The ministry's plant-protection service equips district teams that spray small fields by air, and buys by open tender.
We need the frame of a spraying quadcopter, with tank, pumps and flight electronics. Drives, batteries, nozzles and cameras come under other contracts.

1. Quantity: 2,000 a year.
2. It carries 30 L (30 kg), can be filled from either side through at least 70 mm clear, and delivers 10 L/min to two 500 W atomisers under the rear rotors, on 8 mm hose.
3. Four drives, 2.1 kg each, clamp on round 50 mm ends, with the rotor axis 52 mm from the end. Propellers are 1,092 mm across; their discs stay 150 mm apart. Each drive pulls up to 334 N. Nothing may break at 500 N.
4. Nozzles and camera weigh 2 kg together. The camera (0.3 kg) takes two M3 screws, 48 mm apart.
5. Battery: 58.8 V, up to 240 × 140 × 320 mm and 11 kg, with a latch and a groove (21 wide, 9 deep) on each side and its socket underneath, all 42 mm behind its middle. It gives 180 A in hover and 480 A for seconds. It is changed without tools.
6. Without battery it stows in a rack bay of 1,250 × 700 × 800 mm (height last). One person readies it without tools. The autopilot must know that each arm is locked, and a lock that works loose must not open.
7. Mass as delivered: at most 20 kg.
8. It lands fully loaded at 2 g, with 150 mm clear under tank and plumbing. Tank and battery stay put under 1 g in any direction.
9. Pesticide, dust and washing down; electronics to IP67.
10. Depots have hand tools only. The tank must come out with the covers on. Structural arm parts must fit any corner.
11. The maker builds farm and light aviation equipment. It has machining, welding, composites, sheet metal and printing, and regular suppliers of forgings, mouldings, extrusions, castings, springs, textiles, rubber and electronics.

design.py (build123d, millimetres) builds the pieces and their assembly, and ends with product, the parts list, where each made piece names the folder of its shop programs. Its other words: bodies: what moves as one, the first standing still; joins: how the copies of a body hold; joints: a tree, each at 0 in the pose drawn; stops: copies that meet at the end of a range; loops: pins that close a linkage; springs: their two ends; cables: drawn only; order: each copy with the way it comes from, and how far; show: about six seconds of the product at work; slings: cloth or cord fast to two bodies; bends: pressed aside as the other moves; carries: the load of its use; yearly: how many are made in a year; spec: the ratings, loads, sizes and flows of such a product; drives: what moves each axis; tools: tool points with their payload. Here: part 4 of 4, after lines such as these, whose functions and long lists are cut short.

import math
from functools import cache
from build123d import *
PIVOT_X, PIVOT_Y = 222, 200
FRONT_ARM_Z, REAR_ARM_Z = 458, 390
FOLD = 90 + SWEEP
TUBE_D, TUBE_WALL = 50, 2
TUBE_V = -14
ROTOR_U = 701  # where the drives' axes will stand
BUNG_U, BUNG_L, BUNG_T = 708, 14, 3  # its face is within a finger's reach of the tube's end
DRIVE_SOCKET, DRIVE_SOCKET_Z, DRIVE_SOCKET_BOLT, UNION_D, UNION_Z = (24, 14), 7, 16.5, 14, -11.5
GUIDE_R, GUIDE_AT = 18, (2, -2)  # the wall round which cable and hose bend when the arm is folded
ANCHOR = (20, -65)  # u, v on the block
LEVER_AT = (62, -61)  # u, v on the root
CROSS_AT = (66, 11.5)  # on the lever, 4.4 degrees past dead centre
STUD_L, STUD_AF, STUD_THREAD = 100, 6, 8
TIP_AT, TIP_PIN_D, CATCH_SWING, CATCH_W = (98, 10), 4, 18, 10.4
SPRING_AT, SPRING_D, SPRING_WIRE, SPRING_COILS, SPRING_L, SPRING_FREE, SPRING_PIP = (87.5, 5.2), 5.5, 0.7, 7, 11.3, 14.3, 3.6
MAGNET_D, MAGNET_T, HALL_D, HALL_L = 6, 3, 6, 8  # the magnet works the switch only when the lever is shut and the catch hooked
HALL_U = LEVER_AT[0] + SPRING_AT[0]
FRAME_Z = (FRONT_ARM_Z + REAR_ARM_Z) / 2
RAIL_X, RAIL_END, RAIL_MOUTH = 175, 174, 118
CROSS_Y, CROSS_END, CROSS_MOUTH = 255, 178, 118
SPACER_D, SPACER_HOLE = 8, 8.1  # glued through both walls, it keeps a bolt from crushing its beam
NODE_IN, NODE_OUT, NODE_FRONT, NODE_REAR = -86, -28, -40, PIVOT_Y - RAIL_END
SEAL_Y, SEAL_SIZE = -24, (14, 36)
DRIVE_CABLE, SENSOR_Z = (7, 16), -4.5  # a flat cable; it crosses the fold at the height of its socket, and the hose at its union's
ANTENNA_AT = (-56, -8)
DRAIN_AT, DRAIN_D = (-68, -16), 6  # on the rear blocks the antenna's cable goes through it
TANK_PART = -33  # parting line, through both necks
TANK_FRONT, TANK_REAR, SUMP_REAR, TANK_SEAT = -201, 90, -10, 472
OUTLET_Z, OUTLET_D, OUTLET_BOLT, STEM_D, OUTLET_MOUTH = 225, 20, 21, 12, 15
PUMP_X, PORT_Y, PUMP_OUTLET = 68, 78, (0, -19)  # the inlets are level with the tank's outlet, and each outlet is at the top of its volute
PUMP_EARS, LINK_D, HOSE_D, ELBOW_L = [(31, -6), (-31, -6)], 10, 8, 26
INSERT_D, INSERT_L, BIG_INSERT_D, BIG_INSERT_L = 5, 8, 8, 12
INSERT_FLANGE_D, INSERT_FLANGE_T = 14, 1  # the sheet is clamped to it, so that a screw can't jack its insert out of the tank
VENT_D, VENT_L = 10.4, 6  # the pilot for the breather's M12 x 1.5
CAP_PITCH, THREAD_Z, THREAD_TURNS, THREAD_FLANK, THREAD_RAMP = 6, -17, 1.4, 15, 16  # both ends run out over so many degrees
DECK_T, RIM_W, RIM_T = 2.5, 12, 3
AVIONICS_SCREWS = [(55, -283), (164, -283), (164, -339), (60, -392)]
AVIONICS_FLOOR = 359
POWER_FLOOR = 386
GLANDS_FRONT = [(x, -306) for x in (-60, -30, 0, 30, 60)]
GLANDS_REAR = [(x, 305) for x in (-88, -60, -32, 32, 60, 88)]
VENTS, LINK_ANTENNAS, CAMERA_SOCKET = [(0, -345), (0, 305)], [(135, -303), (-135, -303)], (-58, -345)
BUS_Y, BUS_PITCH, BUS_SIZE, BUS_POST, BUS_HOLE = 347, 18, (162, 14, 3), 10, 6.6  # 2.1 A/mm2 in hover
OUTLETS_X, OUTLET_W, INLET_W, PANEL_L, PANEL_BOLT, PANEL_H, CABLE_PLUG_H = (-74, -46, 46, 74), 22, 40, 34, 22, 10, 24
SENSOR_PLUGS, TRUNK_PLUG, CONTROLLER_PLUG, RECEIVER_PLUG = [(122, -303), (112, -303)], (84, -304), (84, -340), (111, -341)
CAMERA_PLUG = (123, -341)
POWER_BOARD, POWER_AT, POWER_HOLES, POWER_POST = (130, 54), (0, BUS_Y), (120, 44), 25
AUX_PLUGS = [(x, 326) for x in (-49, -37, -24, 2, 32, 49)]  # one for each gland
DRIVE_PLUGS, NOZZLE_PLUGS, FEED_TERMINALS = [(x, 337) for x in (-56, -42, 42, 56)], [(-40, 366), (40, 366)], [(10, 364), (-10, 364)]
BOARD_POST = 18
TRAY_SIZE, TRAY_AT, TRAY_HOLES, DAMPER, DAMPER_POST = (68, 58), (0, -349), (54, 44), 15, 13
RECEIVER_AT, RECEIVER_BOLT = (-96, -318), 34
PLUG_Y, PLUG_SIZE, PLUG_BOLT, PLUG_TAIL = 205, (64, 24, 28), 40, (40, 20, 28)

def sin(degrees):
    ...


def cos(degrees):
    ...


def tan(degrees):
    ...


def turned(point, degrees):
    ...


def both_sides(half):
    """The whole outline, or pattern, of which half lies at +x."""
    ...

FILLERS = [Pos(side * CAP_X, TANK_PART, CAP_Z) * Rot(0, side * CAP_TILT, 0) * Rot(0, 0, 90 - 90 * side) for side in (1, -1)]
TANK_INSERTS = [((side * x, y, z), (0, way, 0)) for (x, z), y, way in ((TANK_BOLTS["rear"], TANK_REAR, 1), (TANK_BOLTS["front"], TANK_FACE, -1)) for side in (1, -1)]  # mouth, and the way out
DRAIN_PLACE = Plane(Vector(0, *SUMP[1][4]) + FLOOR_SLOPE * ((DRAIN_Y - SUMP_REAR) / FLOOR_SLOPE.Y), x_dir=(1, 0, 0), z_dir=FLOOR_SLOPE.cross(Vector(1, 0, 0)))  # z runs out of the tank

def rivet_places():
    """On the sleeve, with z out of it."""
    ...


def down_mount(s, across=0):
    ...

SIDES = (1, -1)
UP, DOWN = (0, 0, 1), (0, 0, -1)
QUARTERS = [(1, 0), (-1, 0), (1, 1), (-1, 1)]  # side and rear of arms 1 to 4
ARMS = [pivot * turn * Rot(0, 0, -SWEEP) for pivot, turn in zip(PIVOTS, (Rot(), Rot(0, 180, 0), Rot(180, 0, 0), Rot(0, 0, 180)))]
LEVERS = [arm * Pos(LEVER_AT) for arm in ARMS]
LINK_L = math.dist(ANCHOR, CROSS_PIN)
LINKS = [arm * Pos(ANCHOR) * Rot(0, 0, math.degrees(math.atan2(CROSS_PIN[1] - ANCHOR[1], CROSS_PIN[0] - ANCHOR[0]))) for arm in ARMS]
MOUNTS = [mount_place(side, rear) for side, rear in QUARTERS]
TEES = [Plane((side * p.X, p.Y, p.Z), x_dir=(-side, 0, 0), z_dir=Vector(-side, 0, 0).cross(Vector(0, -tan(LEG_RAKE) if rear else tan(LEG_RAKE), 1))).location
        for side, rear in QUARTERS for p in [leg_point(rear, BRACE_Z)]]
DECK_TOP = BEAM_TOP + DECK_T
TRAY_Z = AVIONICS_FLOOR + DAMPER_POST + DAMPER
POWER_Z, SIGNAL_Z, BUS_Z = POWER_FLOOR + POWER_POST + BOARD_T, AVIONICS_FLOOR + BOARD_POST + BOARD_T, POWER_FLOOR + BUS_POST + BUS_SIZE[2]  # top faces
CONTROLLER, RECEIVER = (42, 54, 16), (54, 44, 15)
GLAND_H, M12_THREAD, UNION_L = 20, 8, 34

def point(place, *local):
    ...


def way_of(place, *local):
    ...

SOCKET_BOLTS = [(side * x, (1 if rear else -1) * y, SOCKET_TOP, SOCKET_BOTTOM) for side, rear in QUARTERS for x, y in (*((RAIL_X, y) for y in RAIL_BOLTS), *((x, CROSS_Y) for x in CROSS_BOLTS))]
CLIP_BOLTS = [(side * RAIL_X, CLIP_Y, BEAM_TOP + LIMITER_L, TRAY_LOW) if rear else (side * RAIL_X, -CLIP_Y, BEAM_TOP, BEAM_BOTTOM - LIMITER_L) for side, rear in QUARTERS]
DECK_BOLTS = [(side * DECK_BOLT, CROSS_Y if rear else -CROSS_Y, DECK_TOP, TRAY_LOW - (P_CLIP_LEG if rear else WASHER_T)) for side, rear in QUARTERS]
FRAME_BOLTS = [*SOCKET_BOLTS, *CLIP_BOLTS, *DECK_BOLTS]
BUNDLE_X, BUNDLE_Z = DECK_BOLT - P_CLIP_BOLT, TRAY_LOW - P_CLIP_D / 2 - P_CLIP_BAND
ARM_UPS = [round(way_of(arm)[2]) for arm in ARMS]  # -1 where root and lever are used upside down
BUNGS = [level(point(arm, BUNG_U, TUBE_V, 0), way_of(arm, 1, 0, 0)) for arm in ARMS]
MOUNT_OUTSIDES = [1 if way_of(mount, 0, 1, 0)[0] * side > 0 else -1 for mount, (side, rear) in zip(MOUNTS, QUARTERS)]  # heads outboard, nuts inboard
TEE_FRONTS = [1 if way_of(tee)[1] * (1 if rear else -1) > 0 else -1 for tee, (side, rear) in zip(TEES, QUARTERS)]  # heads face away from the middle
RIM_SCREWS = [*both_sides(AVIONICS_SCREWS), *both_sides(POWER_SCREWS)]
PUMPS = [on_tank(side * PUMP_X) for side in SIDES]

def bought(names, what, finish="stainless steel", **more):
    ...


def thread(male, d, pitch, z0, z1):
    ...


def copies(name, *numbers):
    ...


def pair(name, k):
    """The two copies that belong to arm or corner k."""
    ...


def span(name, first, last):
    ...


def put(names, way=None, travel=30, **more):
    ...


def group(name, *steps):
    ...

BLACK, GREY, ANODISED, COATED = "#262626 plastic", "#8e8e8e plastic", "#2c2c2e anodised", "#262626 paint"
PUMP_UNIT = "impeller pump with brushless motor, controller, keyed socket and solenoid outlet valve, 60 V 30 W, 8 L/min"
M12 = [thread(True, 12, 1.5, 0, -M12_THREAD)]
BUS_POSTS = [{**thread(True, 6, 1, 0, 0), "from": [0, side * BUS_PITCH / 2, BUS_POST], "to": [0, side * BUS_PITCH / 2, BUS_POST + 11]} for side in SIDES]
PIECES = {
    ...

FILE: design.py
    **bought("Tank insert", "flanged heat-set insert M6 x 12 for an 8 mm hole, knurl 8.7, flange 14 x 1", "brass", material="brass", grams=4, threads=[thread(False, 6, 1, INSERT_FLANGE_T, -BIG_INSERT_L)]),
    **bought("Sump insert, Damper insert", "INSERT M4x8", "brass"), **bought("Deck nut, Guide nut, Plug nut", "CLINCH M4"),
    **bought("Blind nut", "self-clinching blind nut M4, closed end, for a 6.4 mm hole", material="stainless steel 303", grams=3.5, threads=[thread(False, 4, 0.7, -0.9, 7)]),
    **bought("Busbar nut", "serrated flange nut M6, class 8, zinc plated, DIN 6923", "zinc steel", material="steel, class 8", grams=3.8, threads=[thread(False, 6, 1, 0, 6)]),
    # The pins' raised grooves are not drawn
    **bought("Lever pin", "grooved pin 8 x 24, grooved for a quarter of its length", material="stainless steel 303", grams=9.4),
    **bought("Tip pin", "grooved pin 4 x 16, grooved for a quarter of its length", material="stainless steel 303", grams=1.6),
    **bought("Strap pin", "grooved pin 3 x 18, full length, ISO 8740", material="stainless steel 303", grams=1),
    **bought("Catch magnet", "ferrite disc magnet 6 x 3, grade Y30, magnetised through its thickness", "dark grey paint", material="ferrite", grams=0.4),
    **bought("Pivot bush", "flanged composite bush 12 x 14 x 12, flange 20", "tin-plated steel", material="mild steel strip with sintered bronze and PTFE lining", grams=5),
    **bought("Tube rivet, Keeper rivet", "blind rivet 4 x 10, dome, black stainless, grip 4.5 to 6.5", "blackened steel", material="stainless steel 304", grams=1.5, set=True),
    **bought("Lock stud", "male-female hexagon standoff M4 x 100 + 8, 6 across flats, black stainless", "blackened steel", material="stainless steel 303", grams=25,
             threads=[thread(True, 4, 0.7, 0, -STUD_THREAD), thread(False, 4, 0.7, STUD_L, STUD_L - STUD_THREAD)]),
    **bought("Beam spacer", "round spacer 8 x 5.3 x 45, aluminium", "aluminium", material="aluminium", grams=3.4),
    **bought("Socket spacer", "round spacer 8 x 5.3, cut to 44.5, aluminium", "aluminium", material="aluminium", grams=3.4),
    **bought("Clip sleeve", "flanged compression limiter 8 x 5.3 x 5, flange 13", "aluminium", material="aluminium", grams=0.7),
    **bought("Cable clip", "cushioned stainless cable clamp for a 22 mm bundle, M5 hole at 21", "black rubber", material="stainless steel 304", grams=11),
    **bought("Cable seal", "slit strain-relief grommet for a 14 x 36 slot in a 4 mm panel, for a flat cable, a 3 mm cable and an 8 mm hose", "black rubber", material="rubber EPDM", grams=4),
    **bought("Antenna grommet", "slit grommet for a 6 mm hole in a 3.5 mm panel, for a 3 mm cable", "black rubber", material="rubber EPDM", grams=0.4),
    **bought("Pack strap", "two-part battery strap, polyester webbing 25 x 1.2 with cam buckle and an end loop on each half, 2 kN", "black fabric", material="fabric", grams=45),
    **bought("Lock sensor", "Hall switch, 6 mm barrel, element 1 mm behind its face, operates at 28 mT, releases at 22 mT, 5 V 5 mA, IP67", "black plastic", material="PBT", grams=2),
    **bought("Drive socket", "drive socket, flanged, 2 power poles 60 V 150 A and 5 auxiliary poles 15 A, keyed, IP67", "black plastic", material="PA6", grams=28),
    **bought("Drive outlet", "panel socket, 2 power poles 60 V 150 A on M6 posts and 5 auxiliary poles 15 A, keyed, IP67", "black plastic", material="PA6-GF30", grams=36, threads=BUS_POSTS),
    **bought("Drive plug", "angled cable plug with latch, 2 power poles 60 V 150 A and 5 auxiliary poles 15 A, keyed, IP67", "black plastic", material="PA6-GF30", grams=30),
    **bought("Pack inlet", "panel socket, 2 poles 60 V 250 A, 500 A for 30 s, on M6 posts, keyed, IP67", "black plastic", material="PA6-GF30", grams=70, threads=BUS_POSTS),
    **bought("Pack lead plug", "angled cable plug with latch, 2 poles 60 V 250 A, 500 A for 30 s, for 50 mm2 leads, keyed, IP67", "black plastic", material="PA6-GF30", grams=65),
    **bought("Battery plug", "blade battery plug, 60 V 300 A, 600 A for 30 s, panel mount, keyed, with its seal and two 50 mm2 leads", "black plastic", material="PA6-GF30", grams=140),
    **bought("Gland", "black polyamide cord gland, M12 x 1.5, with sealing ring, seals 3 to 6.5 mm", "black plastic", material="PA6", grams=4, threads=M12),
    **bought("Box vent", "pressure-equalising vent M12 x 1.5, with PTFE membrane and sealing ring, IP67", "black plastic", material="PA6", grams=3, threads=M12),
    **bought("Link antenna", "stub antenna 2.4 GHz for the control and video link, M12 x 1.5 panel mount with sealing ring", "black plastic", material="ABS", grams=12, threads=M12),
    **bought("Camera socket", "circular panel socket M12 x 1.5, 4 poles 30 V 4 A, keyed, with sealing ring and cap, IP67", "black plastic", material="PA6", grams=9, threads=M12),
    **bought("Panel nut", "gland locknut M12 x 1.5, nylon", "black plastic", material="PA6", grams=1, threads=[thread(False, 12, 1.5, 0, 5)]),
    **bought("Damper", "silicone gel mount 15 x 15, 0.5 N/mm, M4 stud and tapped hole", "black rubber", material="silicone", grams=5, threads=[thread(True, 4, 0.7, 0, -6), thread(False, 4, 0.7, DAMPER, DAMPER - 5)]),
    **bought("Flight controller", "flight controller with inertial unit and barometer, 12 to 80 V, 5 W", "black paint", material="aluminium", grams=90),
    **bought("Receiver", "radio receiver with video link and satellite receiver, 12 V 4 W", "dark grey paint", material="aluminium", grams=70),
    **bought("Antenna", "helical satellite antenna on an M4 mast, 5 V 0.2 W", "black plastic", material="ABS", grams=30, threads=[thread(True, 4, 0.7, 0, -7)]),
    **bought("Pump", PUMP_UNIT, "black plastic", material="PP", grams=270), **bought("Pump rotor", PUMP_UNIT, "white plastic", material="PP", grams=60),
    **bought("Pump elbow", "plug-in elbow, 10 mm stem and 10 mm push-in port", "black plastic", material="PP", grams=9),
    **bought("Hose union", "straight push-in union for 8 mm tube, body 14 x 34", "black plastic", material="PBT", grams=6),
    **bought("Union blank", "blanking plug for a 14 mm hole", "black plastic", material="PA6", grams=1.5),
    **bought("Flowmeter", "ultrasonic flowmeter that reports an empty pipe, with push-in ports, 12 mm in and twice 10 mm out, and keyed socket, 20 L/min, 12 V 0.5 W", "black plastic", material="PP", grams=80),
    **bought("Strainer", "filler strainer basket 83 x 60, 50 mesh", "white plastic", material="PP", grams=18),
    **bought("Outlet filter", "in-line suction filter, 50 mesh, with screw bowl and shut-off, 12 mm push-in port and stem", "black plastic", material="PP", grams=40),
    **bought("Drain plug", "expanding drain plug for a 16 mm hole, EPDM, with thumb nut", "black rubber", material="rubber EPDM", grams=9),
    **bought("Breather", "tank breather valve M12 x 1.5, which forms its thread in the cap, 20 L/min", BLACK, material="PP", grams=4, threads=[thread(True, 12, -1.5, 0, -VENT_L)]),
}

BLOCKS = ["Hinge block right-1", "Hinge block left-1", "Hinge block right-2", "Hinge block left-2"]
LEGS = ["Leg right-1", "Leg left-1"]
MOUNT_NAMES = [*span("Front leg mount", 1, 2), *span("Rear leg mount", 1, 2)]
ARM_NAMES = ["front right", "front left", "rear right", "rear left"]
CAP_TURN = 720
FULL_THRUST = 2 * 167  # N on a rotor: twice the hover at 68 kg; the arm is to bear three times without breaking
TANK_HEAD = 0.05  # bar: the tank is vented, so this is the liquid's own head
SQUEEZE = 0.1


def lever_swing(fold):
    """How far the lever has turned on its root when the arm is folded so far."""
    anchor = Vector(*turned(ANCHOR, -fold)) - Vector(*LEVER_AT)
    crank = Vector(*CROSS_AT)
    between = math.degrees(math.acos((anchor.length ** 2 + crank.length ** 2 - LINK_L ** 2) / (2 * anchor.length * crank.length)))
    return (math.degrees(math.atan2(crank.Y, crank.X) - math.atan2(anchor.Y, anchor.X)) - between) % 360


LEVER_SWING = round(lever_swing(FOLD) - 0.05, 1)
bodies, joins, joints, loops, stops, springs, bends, slings, drives, order = {"frame": []}, [], [], [], [], [], [], [], [], []
UNIONS = [*span("Union blank", 1, 2), *span("Hose union", 1, 2)]

for k, name in enumerate(ARM_NAMES):
    n, side, rear = k + 1, *QUARTERS[k]
    root_name, tube_name, lever_name, tip_name, keeper_name, bung_name = (f"{piece}-{n}" for piece in ("Arm root", "Arm tube", "Lock lever", "Lever tip", "Catch keeper", "Tube bung"))
    axis, released = way_of(ARMS[k]), {f"{name} catch": CATCH_SWING}
    bodies[f"{name} arm"] = [root_name, tube_name, *pair("Tube rivet", k), *pair("Pivot bush", k), *pair("Lever pin", k), keeper_name, f"Keeper rivet-{n}", f"Lock sensor-{n}",
                             bung_name, *pair("Bung screw", k), f"Drive socket-{n}", *pair("Socket screw", k), UNIONS[k]]
    bodies[f"{name} lever"] = [lever_name, f"Tip pin-{n}", f"Catch spring-{n}"]
    bodies[f"{name} catch"] = [tip_name, f"Catch magnet-{n}"]
    bodies[f"{name} link"] = [f"Lock stud-{n}", f"Anchor pin-{n}", f"Cross pin-{n}", f"Stud screw-{n}"]
    joins += [*([part, tube_name, "glue"] for part in (root_name, keeper_name, f"Lock sensor-{n}")), [UNIONS[k], bung_name, "glue"], [f"Catch magnet-{n}", tip_name, "glue"],
              *([part, root_name, "press"] for part in (*pair("Pivot bush", k), *pair("Lever pin", k))), [f"Tip pin-{n}", lever_name, "press"], [f"Cable seal-{n}", BLOCKS[k], "snap"],
              [f"Foot-{n}", LEGS[k % 2], "press"], [f"Tee clamp-{n}", LEGS[k % 2], "clamp"], [f"Clip sleeve-{n}", f"Arm clip-{n}", "press"],
              [f"Lock stud-{n}", f"Anchor pin-{n}", "glue"]]  # threadlocker; once the stud is set, its screw also jams it against the cross pin
    joints += [{"name": f"{name} fold", "type": "hinge", "on": "frame", "moves": f"{name} arm", "at": point(ARMS[k]), "axis": axis, "range": [-SQUEEZE, FOLD], "after": released},
               {"name": f"{name} lock", "type": "hinge", "on": f"{name} arm", "moves": f"{name} lever", "at": point(LEVERS[k]), "axis": [-c for c in axis], "range": [0, LEVER_SWING], "after": released},
               {"name": f"{name} link", "type": "hinge", "on": "frame", "moves": f"{name} link", "at": point(LINKS[k]), "axis": axis, "after": released},
               {"name": f"{name} catch", "type": "hinge", "on": f"{name} lever", "moves": f"{name} catch", "at": point(LEVERS[k], *TIP_AT, 0), "axis": axis, "range": [0, CATCH_SWING]}]
    loops.append({"between": [f"{name} link", f"{name} lever"], "at": point(LINKS[k], LINK_L, 0, 0), "axis": axis})
    springs.append({"copy": f"Catch spring-{n}", "from": [f"{name} lever", point(LEVERS[k], *SPRING_AT, 0)], "to": [f"{name} catch", point(LEVERS[k], SPRING_AT[0], SPRING_AT[1] + SPRING_L, 0)]})
    clip_name = f"Arm clip-{(k + 2) % 4 + 1}"
    stops += [{"joint": f"{name} lock", "at": 0, "between": [lever_name, keeper_name]}, *({"joint": f"{name} catch", "at": end, "between": [tip_name, lever_name]} for end in (0, CATCH_SWING)),
              {"joint": f"{name} fold", "at": -SQUEEZE, "between": [root_name, BLOCKS[k]]}, {"joint": f"{name} fold", "at": FOLD, "between": [tube_name, clip_name]}]
    bends.append([clip_name, tube_name])

for k, name in enumerate(("right cap", "left cap")):
    n = k + 1
    bodies[name] = [f"Cap-{n}", f"Cap gasket-{n}", f"Breather-{n}"]
    joins += [[f"Neck ring-{n}", "Tank-1", "snap"], [f"Strap pin-{n}", f"Neck ring-{n}", "press"], [f"Strainer-{n}", "Tank-1", "rests"], [f"Cap gasket-{n}", f"Cap-{n}", "snap"],
              [f"Tank seat-{n}", f"Side rail-{n}", "glue"], [f"Antenna grommet-{n}", BLOCKS[k + 2], "snap"]]
    joints.append({"name": name, "type": "screw", "on": "frame", "moves": name, "at": point(FILLERS[k]), "axis": way_of(FILLERS[k]), "pitch": CAP_PITCH, "range": [0, CAP_TURN], "comes_out": True})
    slings.append([f"Cap strap-{n}", "frame", name])

for k, name in enumerate(("right pump", "left pump")):
    bodies[name] = [f"Pump rotor-{k + 1}"]
    joints.append({"name": name, "type": "hinge", "on": "frame", "moves": name, "at": point(PUMPS[k]), "axis": way_of(PUMPS[k])})
    drives.append({"joint": name, "by": [f"Pump-{k + 1}", f"Pump rotor-{k + 1}"], "rated": 0.03, "peak": 0.06, "speed": 42000, "brake": False})

BEAMS = {"Side rail-1": (0, RAIL_X), "Side rail-2": (0, -RAIL_X), "Crossbeam-1": (1, -CROSS_Y), "Crossbeam-2": (1, CROSS_Y)}  # the x or y at which each lies
BOLT_SPACERS = [*span("Socket spacer", 1, len(SOCKET_BOLTS)), *span("Beam spacer", 1, len(CLIP_BOLTS + DECK_BOLTS))]
SPACERS = {name: [spacer_name for spacer_name, bolt in zip(BOLT_SPACERS, FRAME_BOLTS) if bolt[axis] == place] for name, (axis, place) in BEAMS.items()}
FRONT_RIM, REAR_RIM = (1, len(both_sides(AVIONICS_SCREWS))), (len(both_sides(AVIONICS_SCREWS)) + 1, len(RIM_SCREWS))
seated = [*((name, "Tank-1") for name in (*span("Tank insert", 1, 4), *span("Sump insert", 1, 6))), *((name, "Avionics box-1") for name in span("Damper insert", 1, 4))]
clinched = [*((name, "Front deck-1") for name in span("Deck nut", *FRONT_RIM)), *((name, "Rear deck-1") for name in (*span("Deck nut", *REAR_RIM), *span("Blind nut", 1, 4))),
            *((name, "Battery tray-1") for name in (*span("Guide nut", 1, 6), *span("Plug nut", 1, 2)))]
pushed_in = [("Outlet filter-1", "Outlet-1"), ("Flowmeter-1", "Outlet filter-1"), *zip(span("Pump elbow", 1, 2), span("Pump", 1, 2))]
plugged = [*zip(span("Drive plug", 1, 4), span("Drive outlet", 1, 4)), ("Pack lead plug-1", "Pack inlet-1")]
joins += [*([insert_name, host, "press"] for insert_name, host in seated),  # knurled, and melted in
          *([nut, sheet, "crimp"] for nut, sheet in clinched),  # clinched
          *([fitting, stem, "press"] for fitting, stem in pushed_in),  # push-in fittings with grab ring and O-ring
          *([plug, socket_name, "press"] for plug, socket_name in plugged),  # and latched
          *([spacer_name, name, "glue"] for name, spacer_names in SPACERS.items() for spacer_name in spacer_names),
          ["Flight controller-1", "Controller tray-1", "glue"],  # by adhesive tape
          ["Drain plug-1", "Tank-1", "press"], ["Pack strap-1", "Battery tray-1", "tie"]]

# Order of assembly: centre frame
RIGHT, LEFT, REARWARD, FORWARD = (1, 0, 0), (-1, 0, 0), (0, 1, 0), (0, -1, 0)
order += [*(group(f"block {k + 1}", put(BLOCKS[k]), put(f"Cable seal-{k + 1}", (side, 0, 0), 20)) for k, (side, rear) in enumerate(QUARTERS)),
          *(group(f"rail {n}", put(f"Side rail-{n}"), put(SPACERS[f"Side rail-{n}"], UP, 50)) for n in (1, 2)),
          put("Crossbeam-1"), put(SPACERS["Crossbeam-1"], UP, 50), put("@block 1", RIGHT, 80), put("@block 2", LEFT, 80), put(["@rail 1", "@rail 2"], REARWARD, 70),
          group("rear end", put("Crossbeam-2"), put(SPACERS["Crossbeam-2"], UP, 50), put("@block 3", RIGHT, 80), put("@block 4", LEFT, 80)), put("@rear end", REARWARD, 70),
          put(span("Frame bolt", 1, 16), UP, 70), put(span("Frame nut", 1, 16), DOWN, 12),
          group("battery bay", put("Battery tray-1"), put(span("Guide nut", 1, 3), RIGHT, 8), put(span("Guide nut", 4, 6), LEFT, 8), put(span("Plug nut", 1, 2), DOWN, 8),
                put("Battery guide-1", LEFT, 15), put(span("Guide screw", 1, 3), LEFT, 20), put("Battery guide-2", RIGHT, 15), put(span("Guide screw", 4, 6), RIGHT, 20),
                put("Battery plug-1", UP, 40), put(span("Plug screw", 1, 2), UP, 45), put("Pack strap-1", in_place="threaded")),
          put("@battery bay", DOWN, 160), put(copies("Arm clip", 1, 3), RIGHT, 40), put(copies("Arm clip", 2, 4), LEFT, 40),
          put(span("Clip sleeve", 1, 2), DOWN, 8), put(span("Clip sleeve", 3, 4), UP, 8), put(span("Frame bolt", 17, 20), UP, 70), put(span("Frame nut", 17, 20), DOWN, 12), put(span("Tank seat", 1, 2), UP)]

# Electronics. The busbars are bolted up in the open box; everything that carries the drives' current is plugged in from outside
order += [group("front deck", put("Front deck-1"), put(span("Deck nut", *FRONT_RIM), UP, 8), put([*span("Gland", 1, 5), "Box vent-1", *span("Link antenna", 1, 2)], UP, 12), put(span("Panel nut", 1, 8), DOWN, 10)),
          group("avionics", put("Avionics box-1"), put("Camera socket-1", DOWN, 12), put("Panel nut-9", UP, 100), put(span("Damper insert", 1, 4), UP, 100), put(span("Damper", 1, 4), UP, 100),
                put("Controller tray-1", UP, 80), put(span("Damper screw", 1, 4), UP, 80),
                put(["Flight controller-1", "Signal board-1", "Receiver-1"], UP, 80), put(copies("Board screw", 1, 2, 3, 4, 9, 10), UP, 80), put("Nose bracket-1", DOWN), put(span("Nose screw", 1, 4), DOWN, 60),
                put("Avionics gasket-1", UP), put("@front deck", UP), put(span("Rim screw", *FRONT_RIM), DOWN, 100)),
          group("rear deck", put("Rear deck-1"), put(span("Deck nut", *REAR_RIM), UP, 8), put(span("Blind nut", 1, 4), DOWN, 8)),
          group("power", put("Power box-1"), put([*span("Drive outlet", 1, 4), "Pack inlet-1"], DOWN), put(span("Panel screw", 1, 10), DOWN, 25),
                put([*span("Gland", 6, 11), "Box vent-2"], DOWN, 12), put(span("Panel nut", 10, 16), UP, 60), put(span("Busbar", 1, 2), UP, 60), put(span("Busbar nut", 1, 10), UP, 60),
                put("Power board-1", UP, 50), put(span("Board screw", 5, 8), UP, 60), put("Power gasket-1", UP), put("@rear deck", UP), put(span("Rim screw", *REAR_RIM), DOWN, 70)),
          put(["@avionics", "@power"], UP, 220), put(span("Frame bolt", 21, 24), UP, 70), put(["Tank bracket-1", *span("Cable clip", 1, 2)], DOWN, 15), put(span("Bracket washer", 1, 2), DOWN, 15),
          put(span("Frame nut", 21, 24), DOWN, 15), put([*span("Drive plug", 1, 4), "Pack lead plug-1"], DOWN, 15), put(span("Antenna grommet", 1, 2), UP, 25), put(span("Antenna", 1, 2), UP, 12)]

# Landing gear
LEG_BOLTS = [(1, 2), (3, 4), (5,), (6,)]
for s in (0, 1):
    steps = [put(LEGS[s])]
    for k in (s, s + 2):
        up_leg, across = way_of(MOUNTS[k], *down_mount(-1)), way_of(MOUNTS[k], 0, MOUNT_OUTSIDES[k], 0)
        steps += [put(f"Foot-{k + 1}", along=LEGS[s]), put(f"Tee clamp-{k + 1}", up_leg, 270), put(MOUNT_NAMES[k], up_leg, 65),
                  put(copies("Leg bolt", *LEG_BOLTS[k]), across, 50), put(copies("Leg nut", *LEG_BOLTS[k]), [-c for c in across], 14)]
    order.append(group(f"leg {s + 1}", *steps))
steps = [put("@leg 1"), put(span("Brace", 1, 2), (-1, 0, 0), 45), put("@leg 2", (-1, 0, 0), 45)]
for k, way in enumerate(TEE_FRONTS):
    steps += [put([f"Brace bolt-{k + 1}", *pair("Clamp screw", k)], way_of(TEES[k], 0, 0, way), 40), put([f"Brace nut-{k + 1}", *pair("Clamp nut", k)], way_of(TEES[k], 0, 0, -way), 20)]
order += [group("landing gear", *steps), put("@landing gear", DOWN, 60), put(span("Mount screw", 1, 16), DOWN, 14)]

# Arms and locks
for k, (side, rear) in enumerate(QUARTERS):
    n, arm_place = k + 1, ARMS[k]
    out, own_up, away, along_link = way_of(arm_place, 1, 0, 0), way_of(arm_place), way_of(arm_place, 0, -1, 0), way_of(LINKS[k], 1, 0, 0)
    own_down, inward = [-c for c in own_up], [-c for c in away]
    order += [group(f"bung {n}", put(f"Tube bung-{n}"), put([f"Drive socket-{n}", UNIONS[k]], out, 20), put(pair("Socket screw", k), out, 25)),
              group(f"arm {n}", put(f"Arm root-{n}"), put(f"Pivot bush-{2 * n - 1}", UP, 14), put(f"Pivot bush-{2 * n}", DOWN, 14), put(f"Arm tube-{n}", out, 110),
                    *(put(name, way_of(arm_place * place), 14) for name, place in zip(pair("Tube rivet", k), rivet_places())),
                    put(f"Lock sensor-{n}", away, 12), put(f"@bung {n}", out, 160),
                    *(put(name, way_of(BUNGS[k], way, 0, 0), 15) for name, way in zip(pair("Bung screw", k), SIDES))),
              put(f"@arm {n}", (side, 0, 0), 130), put(f"Pivot pin-{n}", UP, 90),
              group(f"pivot screw {n}", put(f"Pivot screw-{n}"), put(f"Pivot washer-{n}", UP, 15)), put(f"@pivot screw {n}", DOWN, 20), put(f"Anchor pin-{n}", UP, 35),
              group(f"catch {n}", put(f"Lever tip-{n}"), put(f"Catch magnet-{n}", inward, 6)),
              group(f"lock {n}", put(f"Lock lever-{n}"), put(f"Cross pin-{n}", own_up, 25), put(f"Lock stud-{n}", [-c for c in along_link], 90), put(f"Stud screw-{n}", along_link, 70),
                    put(f"Catch spring-{n}", inward, 20), put(f"@catch {n}", inward, 25), put(f"Tip pin-{n}", UP, 25)),
              put(f"@lock {n}", path=[[6.5 * c for c in along_link], [40 * c for c in out], [60 * c for c in away]]), put(f"Lever pin-{2 * n - 1}", own_up, 30), put(f"Lever pin-{2 * n}", own_down, 30),
              put(f"Catch keeper-{n}", out, 70),  # the shut lever sets its place; it is riveted with the lever open
              put(f"Keeper rivet-{n}", path=[[9 * c for c in away], [0, 0, 30]])]

# Covers, and last the tank, which lifts out again once its four screws, its plugs and its hoses are undone
order += [put("Canopy-1", FORWARD, 260), put(span("Canopy screw", 1, 4), DOWN, 16), put("Rear cover-1", UP, 140), put(span("Cover screw", 1, 4), UP, 35)]
steps = [put("Tank-1"), put([*span("Tank insert", 1, 2), *span("Sump insert", 1, 6)], REARWARD, 15), put(span("Tank insert", 3, 4), FORWARD, 15), put("Drain plug-1", DRAIN_PLACE.z_dir, 15),
         put("Outlet gasket-1", REARWARD), put("Outlet-1", REARWARD), put(span("Outlet screw", 1, 2), REARWARD), put("Outlet filter-1", REARWARD, 100), put("Flowmeter-1", REARWARD, 70),
         *(put([f"Pump-{n}", f"Pump rotor-{n}"], (side, 0, 0), 110) for n, side in enumerate(SIDES, 1)), put(span("Pump screw", 1, 4), REARWARD, 110), put(span("Pump elbow", 1, 2), REARWARD, 50)]
for k in (0, 1):
    steps += [put(f"Neck ring-{k + 1}", way_of(FILLERS[k]), 40), put(f"Strainer-{k + 1}", way_of(FILLERS[k]), 70)]
order += [group("tank", *steps), put("@tank", UP, 480)]
for n, (mouth, way) in enumerate(TANK_INSERTS, 1):
    order += [group(f"tank screw {n}", put(f"Tank screw-{n}"), put(f"Tank washer-{n}", [-c for c in way], 20)), put(f"@tank screw {n}", way, 20)]
for k in (0, 1):
    n, axis = k + 1, way_of(FILLERS[k])
    order += [group(f"cap {n}", put(f"Cap-{n}"), put(f"Cap gasket-{n}", [-c for c in axis], 25)), put(f"@cap {n}", axis, 24, lead=CAP_PITCH, at=point(FILLERS[k])),
              put(f"Cap strap-{n}", axis, 45), put(f"Breather-{n}", axis, 15), put(f"Strap pin-{n}", FORWARD, 25)]

# Supply rails
#   58.8 V, 180 A in hover, 480 A for seconds: 14-cell pack, which has its own protection board and switch -> battery plug -> two 50 mm2 leads -> pack inlet -> busbars
#   58.8 V, 45 A each in hover, 120 A for seconds: busbars -> drive outlets -> drive sockets, by flat cables of two 8 AWG cores rated 200 C and five auxiliary cores
#   58.8 V, 23 A from an empty pack: busbars -> two 14 AWG wires -> power board, which fuses all that follows
#   58.8 V, 15 A fused each: power board -> rear drive outlets -> two 16 AWG auxiliary cores -> rear drive sockets, for two spinning atomisers of 500 W, 10.8 A from an empty pack
#   58.8 V, 2 A fused each: power board -> both pumps, 0.5 A each, by the pump cables
#   58.8 V, 2 A fused: power board -> trunk cable -> signal board -> flight controller, 0.1 A
#   12 V, 1 A, of which 0.6 are used: converter on the signal board -> receiver, camera socket, and by the trunk cable and a 0.25 A fuse the flowmeter
#   5 V, 0.1 A: regulator on the signal board -> four lock sensors; the receiver feeds both satellite antennas through their coaxial cables
# Signals
#   flight controller -> signal board -> trunk cable -> power board -> a PWM line and its own return to each drive
#   the same way, a CAN pair to the pumps and the flowmeter, and from each pump's controller a speed line to its atomiser; a fault on these can't stop a rotor
#   front lock sensors -> signal board; rear lock sensors -> power board -> trunk cable -> signal board
#   receiver -> two link antennas on the front deck, under the plastic canopy
#   The drives have no brakes or encoders. They are stopped by the disarm command, the failsafe, or the pack's own switch.
# Liquid
#   tank -> outlet -> filter -> flowmeter -> 10 mm tubes -> both pumps -> 8 mm hoses -> the unions in the rear arms' ends, for the atomisers
#   The pumps lie below the liquid, and air leaves them through the outlet at the top once its solenoid valve opens.

def stations(spots, ways, body):
    return [[body, [round(c, 2) for c in spot], [round(c, 4) for c in Vector(way).normalized()]] for spot, way in zip(spots, ways)]


def run(corners_, radius, side=1):
    """Stations of a cable that is laid on the frame through these corners, with bends of that radius."""
    spots = [Vector(side * p[0], p[1], p[2]) for p in corners_]
    ways = [(b - a).normalized() for a, b in zip(spots, spots[1:])]
    laid = [(spots[0], ways[0])]
    for corner, before, after in zip(spots[1:], ways, ways[1:]):
        setback = radius * tan(before.get_angle(after) / 2)
        laid += [(corner - before * setback, before), (corner + after * setback, after)]
    return stations(*zip(*laid, (spots[-1], ways[-1])), "frame")


COIL_R, COIL_FROM, COIL_PITCH, COIL_TURNS = 14, 235, 135, 3  # the coil pays out 78, of which the fold takes 50
GUIDE_LANE, LOOP_U, LOOP_R = GUIDE_AT[1] - GUIDE_R - 3.5, 205, 10


def in_arm(k, z, *route):
    """Stations in an arm, from where the cable passes the root's guide at that height. Each is a point and a way, with z upward."""
    route = [((16, GUIDE_LANE, z), (1, 0.15, 0)), ((90, TUBE_V, z), (1, 0.05, 0)), *route]
    spots, ways = ([carry(ARMS[k], u, v, ARM_UPS[k] * w) for u, v, w in part] for carry, part in zip((point, way_of), zip(*route)))
    return stations(spots, ways, f"{ARM_NAMES[k]} arm")


def down_arm(k, z, end_u):
    """Through a loose coil to the bung."""
    up, rise = math.copysign(COIL_R, z), COIL_PITCH / (2 * math.pi)
    coil = [((COIL_FROM + q * COIL_PITCH / 4, TUBE_V + up * sin(90 * q), up * cos(90 * q)), (rise, up * cos(90 * q), -up * sin(90 * q))) for q in range(4 * COIL_TURNS + 1)]
    return in_arm(k, z, ((COIL_FROM - 50, TUBE_V - up / 3, z), (1, 0, 0)), *coil, ((end_u - 8, TUBE_V, z), (1, 0, 0)), ((end_u, TUBE_V, z), (1, 0, 0)))


def to_sensor(k):
    """Through a loop, which pays out what the fold takes, and back to the lock's sensor."""
    back = TUBE_V - TUBE_D / 2 + HALL_L
    return in_arm(k, SENSOR_Z, ((LOOP_U, TUBE_V + LOOP_R, SENSOR_Z), (1, 0, 0)), ((LOOP_U + LOOP_R, TUBE_V, SENSOR_Z), (0, -1, 0)), ((LOOP_U, TUBE_V - LOOP_R, SENSOR_Z), (-1, 0, 0)),
                  ((HALL_U + LOOP_R, back + LOOP_R, SENSOR_Z / 2), (-1, 0, 0.2)), ((HALL_U, back, 0), (0, -1, 0)))


def cable(d, corners_, side=1, then=(), finish="black rubber"):
    """Laid on the frame with bends of three diameters' radius."""
    return {"d": d, "finish": finish, "through": [*run(corners_, 3 * d, side), *then]}


def from_board(gland_k, side, z, low):
    """From a plug on the power board, over its edge at the height z, and down through its gland; mirrored for the left side."""
    plug_at, gland_at = ((side * x, y) for x, y in (AUX_PLUGS[gland_k], GLANDS_REAR[gland_k]))
    return [(*plug_at, POWER_Z), (*plug_at, z), (*gland_at, z), (*gland_at, low)]


SEAL_X, CABLE_Y, DRIVE_D = PIVOT_X + NODE_OUT + 2, PIVOT_Y - SEAL_Y, DRIVE_CABLE[0]
INNER_LANE, OUTER_LANE = RAIL_X - SPACER_D, RAIL_X + SPACER_D - 0.8  # beside the spacers in a rail
PLUG_FRONT, PLUG_Z = BUS_Y - PANEL_L / 2, POWER_FLOOR - PANEL_H - CABLE_PLUG_H / 2
DRAIN, RECEIVER_TOP = (PIVOT_X + DRAIN_AT[0], PIVOT_Y - DRAIN_AT[1]), AVIONICS_FLOOR + BOARD_POST + RECEIVER[2]
cables = []

for k, side in enumerate(SIDES):
    front_x, rear_x, front_lane, rear_lane = *OUTLETS_X[2:], BUNDLE_X - DRIVE_D / 2, BUNDLE_X + DRIVE_D / 2
    front_drive = [(front_x, PLUG_FRONT, PLUG_Z), (front_x, 300, PLUG_Z), (front_lane, 272, BUNDLE_Z), (front_lane, PIVOT_Y, BUNDLE_Z), (140, PIVOT_Y, BUNDLE_Z),
                   (INNER_LANE, PIVOT_Y, FRAME_Z), (INNER_LANE, -196, FRAME_Z), (160, -CABLE_Y, FRONT_ARM_Z + DRIVE_SOCKET_Z), (SEAL_X, -CABLE_Y, FRONT_ARM_Z + DRIVE_SOCKET_Z)]
    rear_drive = [(rear_x, PLUG_FRONT, PLUG_Z), (rear_x, 300, PLUG_Z), (rear_lane, 272, BUNDLE_Z), (rear_lane, CABLE_Y, BUNDLE_Z),
                  (146, CABLE_Y, BUNDLE_Z), (174, CABLE_Y, REAR_ARM_Z + DRIVE_SOCKET_Z), (SEAL_X, CABLE_Y, REAR_ARM_Z + DRIVE_SOCKET_Z)]
    pump_z = OUTLET_Z - PUMP_OUTLET[1]
    hose = [(PUMP_X, SUMP_REAR + PORT_Y - 8, pump_z), (PUMP_X, 106, pump_z), (PUMP_X, 106, 362), (80, CABLE_Y, 366), (146, CABLE_Y, 366), (174, CABLE_Y, REAR_ARM_Z + UNION_Z), (SEAL_X, CABLE_Y, REAR_ARM_Z + UNION_Z)]
    antenna = [(PIVOT_X + ANTENNA_AT[0] - 4.8, PIVOT_Y - ANTENNA_AT[1] + 3.2, 488), (*DRAIN, 482), (*DRAIN, 436), (OUTER_LANE, 196, 429), (OUTER_LANE, -192, 429), (150, -200, 470),
               (118, -214, 476), (104, -240, 490), (GLANDS_FRONT[3][0], -270, 488), (*GLANDS_FRONT[3], 488), (*GLANDS_FRONT[3], 424 + 4 * side), (GLANDS_FRONT[3][0] - 20 * side, -318, 424 + 4 * side)]
    antenna = [*((side * x, y, z) for x, y, z in antenna), *((RECEIVER_AT[0] + 10 * side, RECEIVER_AT[1] + 6 * side, z) for z in (424 + 4 * side, RECEIVER_TOP))]
    link_port = (RECEIVER_AT[0] - 9 + 9 * side, RECEIVER_AT[1] - 10)
    link = [(*LINK_ANTENNAS[k], DECK_TOP - M12_THREAD), (*LINK_ANTENNAS[k], 434), *[(100, link_port[1], 437)] * (side > 0), (*link_port, 436), (*link_port, RECEIVER_TOP)]
    front_sensor = [(GLANDS_FRONT[4][0] + 20 * side, -297, 416 + 6 * side), (*GLANDS_FRONT[4], 416 + 6 * side), (*GLANDS_FRONT[4], 481), (104, -280, 481), (128, -232, 456), (164, -232, 450),
                    (178, -CABLE_Y, FRONT_ARM_Z + SENSOR_Z), (SEAL_X, -CABLE_Y, FRONT_ARM_Z + SENSOR_Z)]
    front_sensor = [(*SENSOR_PLUGS[k], SIGNAL_Z), (*SENSOR_PLUGS[k], 416 + 6 * side), (90, -297, 416 + 6 * side), *((side * x, y, z) for x, y, z in front_sensor)]
    rear_sensor = [*from_board(5 - 5 * k, side, 432, 354), (GLANDS_REAR[5][0], 284, 354), (104, CABLE_Y, 374), (146, CABLE_Y, 374), (174, CABLE_Y, REAR_ARM_Z + SENSOR_Z), (SEAL_X, CABLE_Y, REAR_ARM_Z + SENSOR_Z)]
    pump_lead = [*from_board(4 - 3 * k, side, 436, 346), (GLANDS_REAR[4][0], 240, 346), (100, 112, 346), (100, 112, 272), (PUMP_X, SUMP_REAR + 28, 268), (PUMP_X, SUMP_REAR + 28, OUTLET_Z + 30)]
    pack_lead = [(BUS_PITCH / 2, y, z) for y, z in ((PLUG_Y + PLUG_TAIL[1] / 2, 384), (240, 384), (290, PLUG_Z), (PLUG_FRONT, PLUG_Z))]
    bus_y, edge_y, pole = BUS_Y + side * BUS_PITCH / 2, BUS_Y + POWER_BOARD[1] / 2 + 2.7, "red rubber" if side > 0 else "black rubber"
    feed = [(7, bus_y, BUS_Z + 1.5), (30, bus_y, BUS_Z + 2), (30, edge_y, BUS_Z + 4), (30, edge_y, 428), (*FEED_TERMINALS[0], 428), (*FEED_TERMINALS[0], POWER_Z)]  # from a ring tag under the inlet's nut
    post_z, edge_x = POWER_FLOOR + BUS_POST, POWER_BOARD[0] / 2 + 3
    pigtails = [[(front_x, BUS_Y, post_z), (front_x, BUS_Y, 407), (edge_x, BUS_Y, 407), (edge_x, BUS_Y, 430), (*DRIVE_PLUGS[2], 430), (*DRIVE_PLUGS[2], POWER_Z)],
                [(rear_x, BUS_Y, post_z), (rear_x, BUS_Y, 424), (*DRIVE_PLUGS[3], 424), (*DRIVE_PLUGS[3], POWER_Z)],
                [(rear_x + 5, BUS_Y, post_z), (rear_x + 5, BUS_Y, 428), (*NOZZLE_PLUGS[1], 428), (*NOZZLE_PLUGS[1], POWER_Z)]]
    cables += [cable(DRIVE_D, front_drive, side, down_arm(k, DRIVE_SOCKET_Z, BUNG_U - 12)), cable(DRIVE_D, rear_drive, side, down_arm(k + 2, DRIVE_SOCKET_Z, BUNG_U - 12)),
               cable(HOSE_D, hose, side, down_arm(k + 2, UNION_Z, BUNG_U - 4), "clear"), cable(3, antenna), cable(2, link),
               cable(3, front_sensor, then=to_sensor(k)), cable(3, rear_sensor, side, to_sensor(k + 2)), cable(4, pump_lead, side),
               cable(LINK_D, [(x, SUMP_REAR + PORT_Y, OUTLET_Z) for x in (12, PUMP_X - ELBOW_L + 12)], side, finish="clear"),
               cable(13, pack_lead, side, finish=pole), cable(3, feed, side, finish=pole), *(cable(2, pigtail, side) for pigtail in pigtails)]

trunk = [*from_board(3, 1, 441, 344), (60, PIVOT_Y, 354), (124, PIVOT_Y, 368), (178, PIVOT_Y, 376), (OUTER_LANE, 197, 420), (OUTER_LANE, -198, 420), (150, -204, 408), (122, -214, 412),
         (112, -224, 466), (70, -240, 470), (0, -262, 492), (*GLANDS_FRONT[2], 492), (*GLANDS_FRONT[2], 418), (50, -316, 402), (*TRUNK_PLUG, 402), (*TRUNK_PLUG, SIGNAL_Z)]
CONTROLLER_Z, METER_Y = TRAY_Z + DECK_T + CONTROLLER[2] / 2, SUMP_REAR + 68
cables += [cable(6, trunk),
           cable(3, [*from_board(2, 1, 432, 352), (-26, 240, 362), (-26, 100, 362), (0, 100, 272), (0, METER_Y, 272), (0, METER_Y, OUTLET_Z + 30)]),
           cable(4, [(CONTROLLER[0] / 2, TRAY_AT[1], CONTROLLER_Z), (46, TRAY_AT[1], CONTROLLER_Z), (*CONTROLLER_PLUG, CONTROLLER_Z + 6), (*CONTROLLER_PLUG, SIGNAL_Z)]),
           cable(3, [(RECEIVER_AT[0] + 20, -334, RECEIVER_TOP), (RECEIVER_AT[0] + 20, -334, 432), (*RECEIVER_PLUG, 432), (*RECEIVER_PLUG, SIGNAL_Z)]),
           cable(3, [(*CAMERA_SOCKET, AVIONICS_FLOOR + M12_THREAD), (*CAMERA_SOCKET, 420), (100, -352, 420), (*CAMERA_PLUG, 420), (*CAMERA_PLUG, SIGNAL_Z)])]

product = {
    "name": "Folding quadcopter frame for a 30 L crop sprayer",
    "yearly": 2000,
    "pieces": PIECES,
    "bodies": bodies,
    "joins": joins,
    "joints": joints,
    "loops": loops,
    "stops": stops,
    "springs": springs,
    "bends": bends,
    "slings": slings,
    "drives": drives,
    "tools": [{"on": "Tank-1", "at": [0, -55, 440], "payload_kg": 30}],
    "cables": cables,
    "order": order,
    "show": [{"move": {"right cap": CAP_TURN, "left cap": CAP_TURN}, "seconds": 0.9}, {"move": {"right cap": 0, "left cap": 0}, "seconds": 0.7},
             {"move": {f"{name} catch": CATCH_SWING for name in ARM_NAMES}, "seconds": 0.3},
             {"move": {f"{name} lock": LEVER_SWING for name in ARM_NAMES[2:]}, "seconds": 1.2}, {"move": {f"{name} lock": LEVER_SWING for name in ARM_NAMES[:2]}, "seconds": 1.2},
             {"move": {f"{name} lock": 0 for name in ARM_NAMES}, "seconds": 1.6}, {"move": {f"{name} catch": 0 for name in ARM_NAMES}, "seconds": 0.3},
             {"move": {"right pump": 1440, "left pump": 1440}, "seconds": 0.6, "steady": True}],
    "carries": [{"on": ["Tank-1"], "newtons": 300}, {"on": ["Battery tray-1"], "newtons": 110}],
    "spec": {"grams": 16000,
             "size": [1645, 1388, 700], "volts": 58.8,
             "ip": 67,  # of the two electronics boxes
             "loads": [{"in": "Tank-1", "bar": TANK_HEAD}, *({"on": f"Arm tube-{k + 1}", "newtons": FULL_THRUST, "way": list(UP), "at": point(ARMS[k], ROTOR_U, TUBE_V, 0)} for k in (0, 2))],
             "flows": [{"of": "water", "bar": TANK_HEAD, "in": [0, TANK_PART, 560], "out": [20, SUMP_REAR + PORT_Y, OUTLET_Z], "bore": 5}]},
}
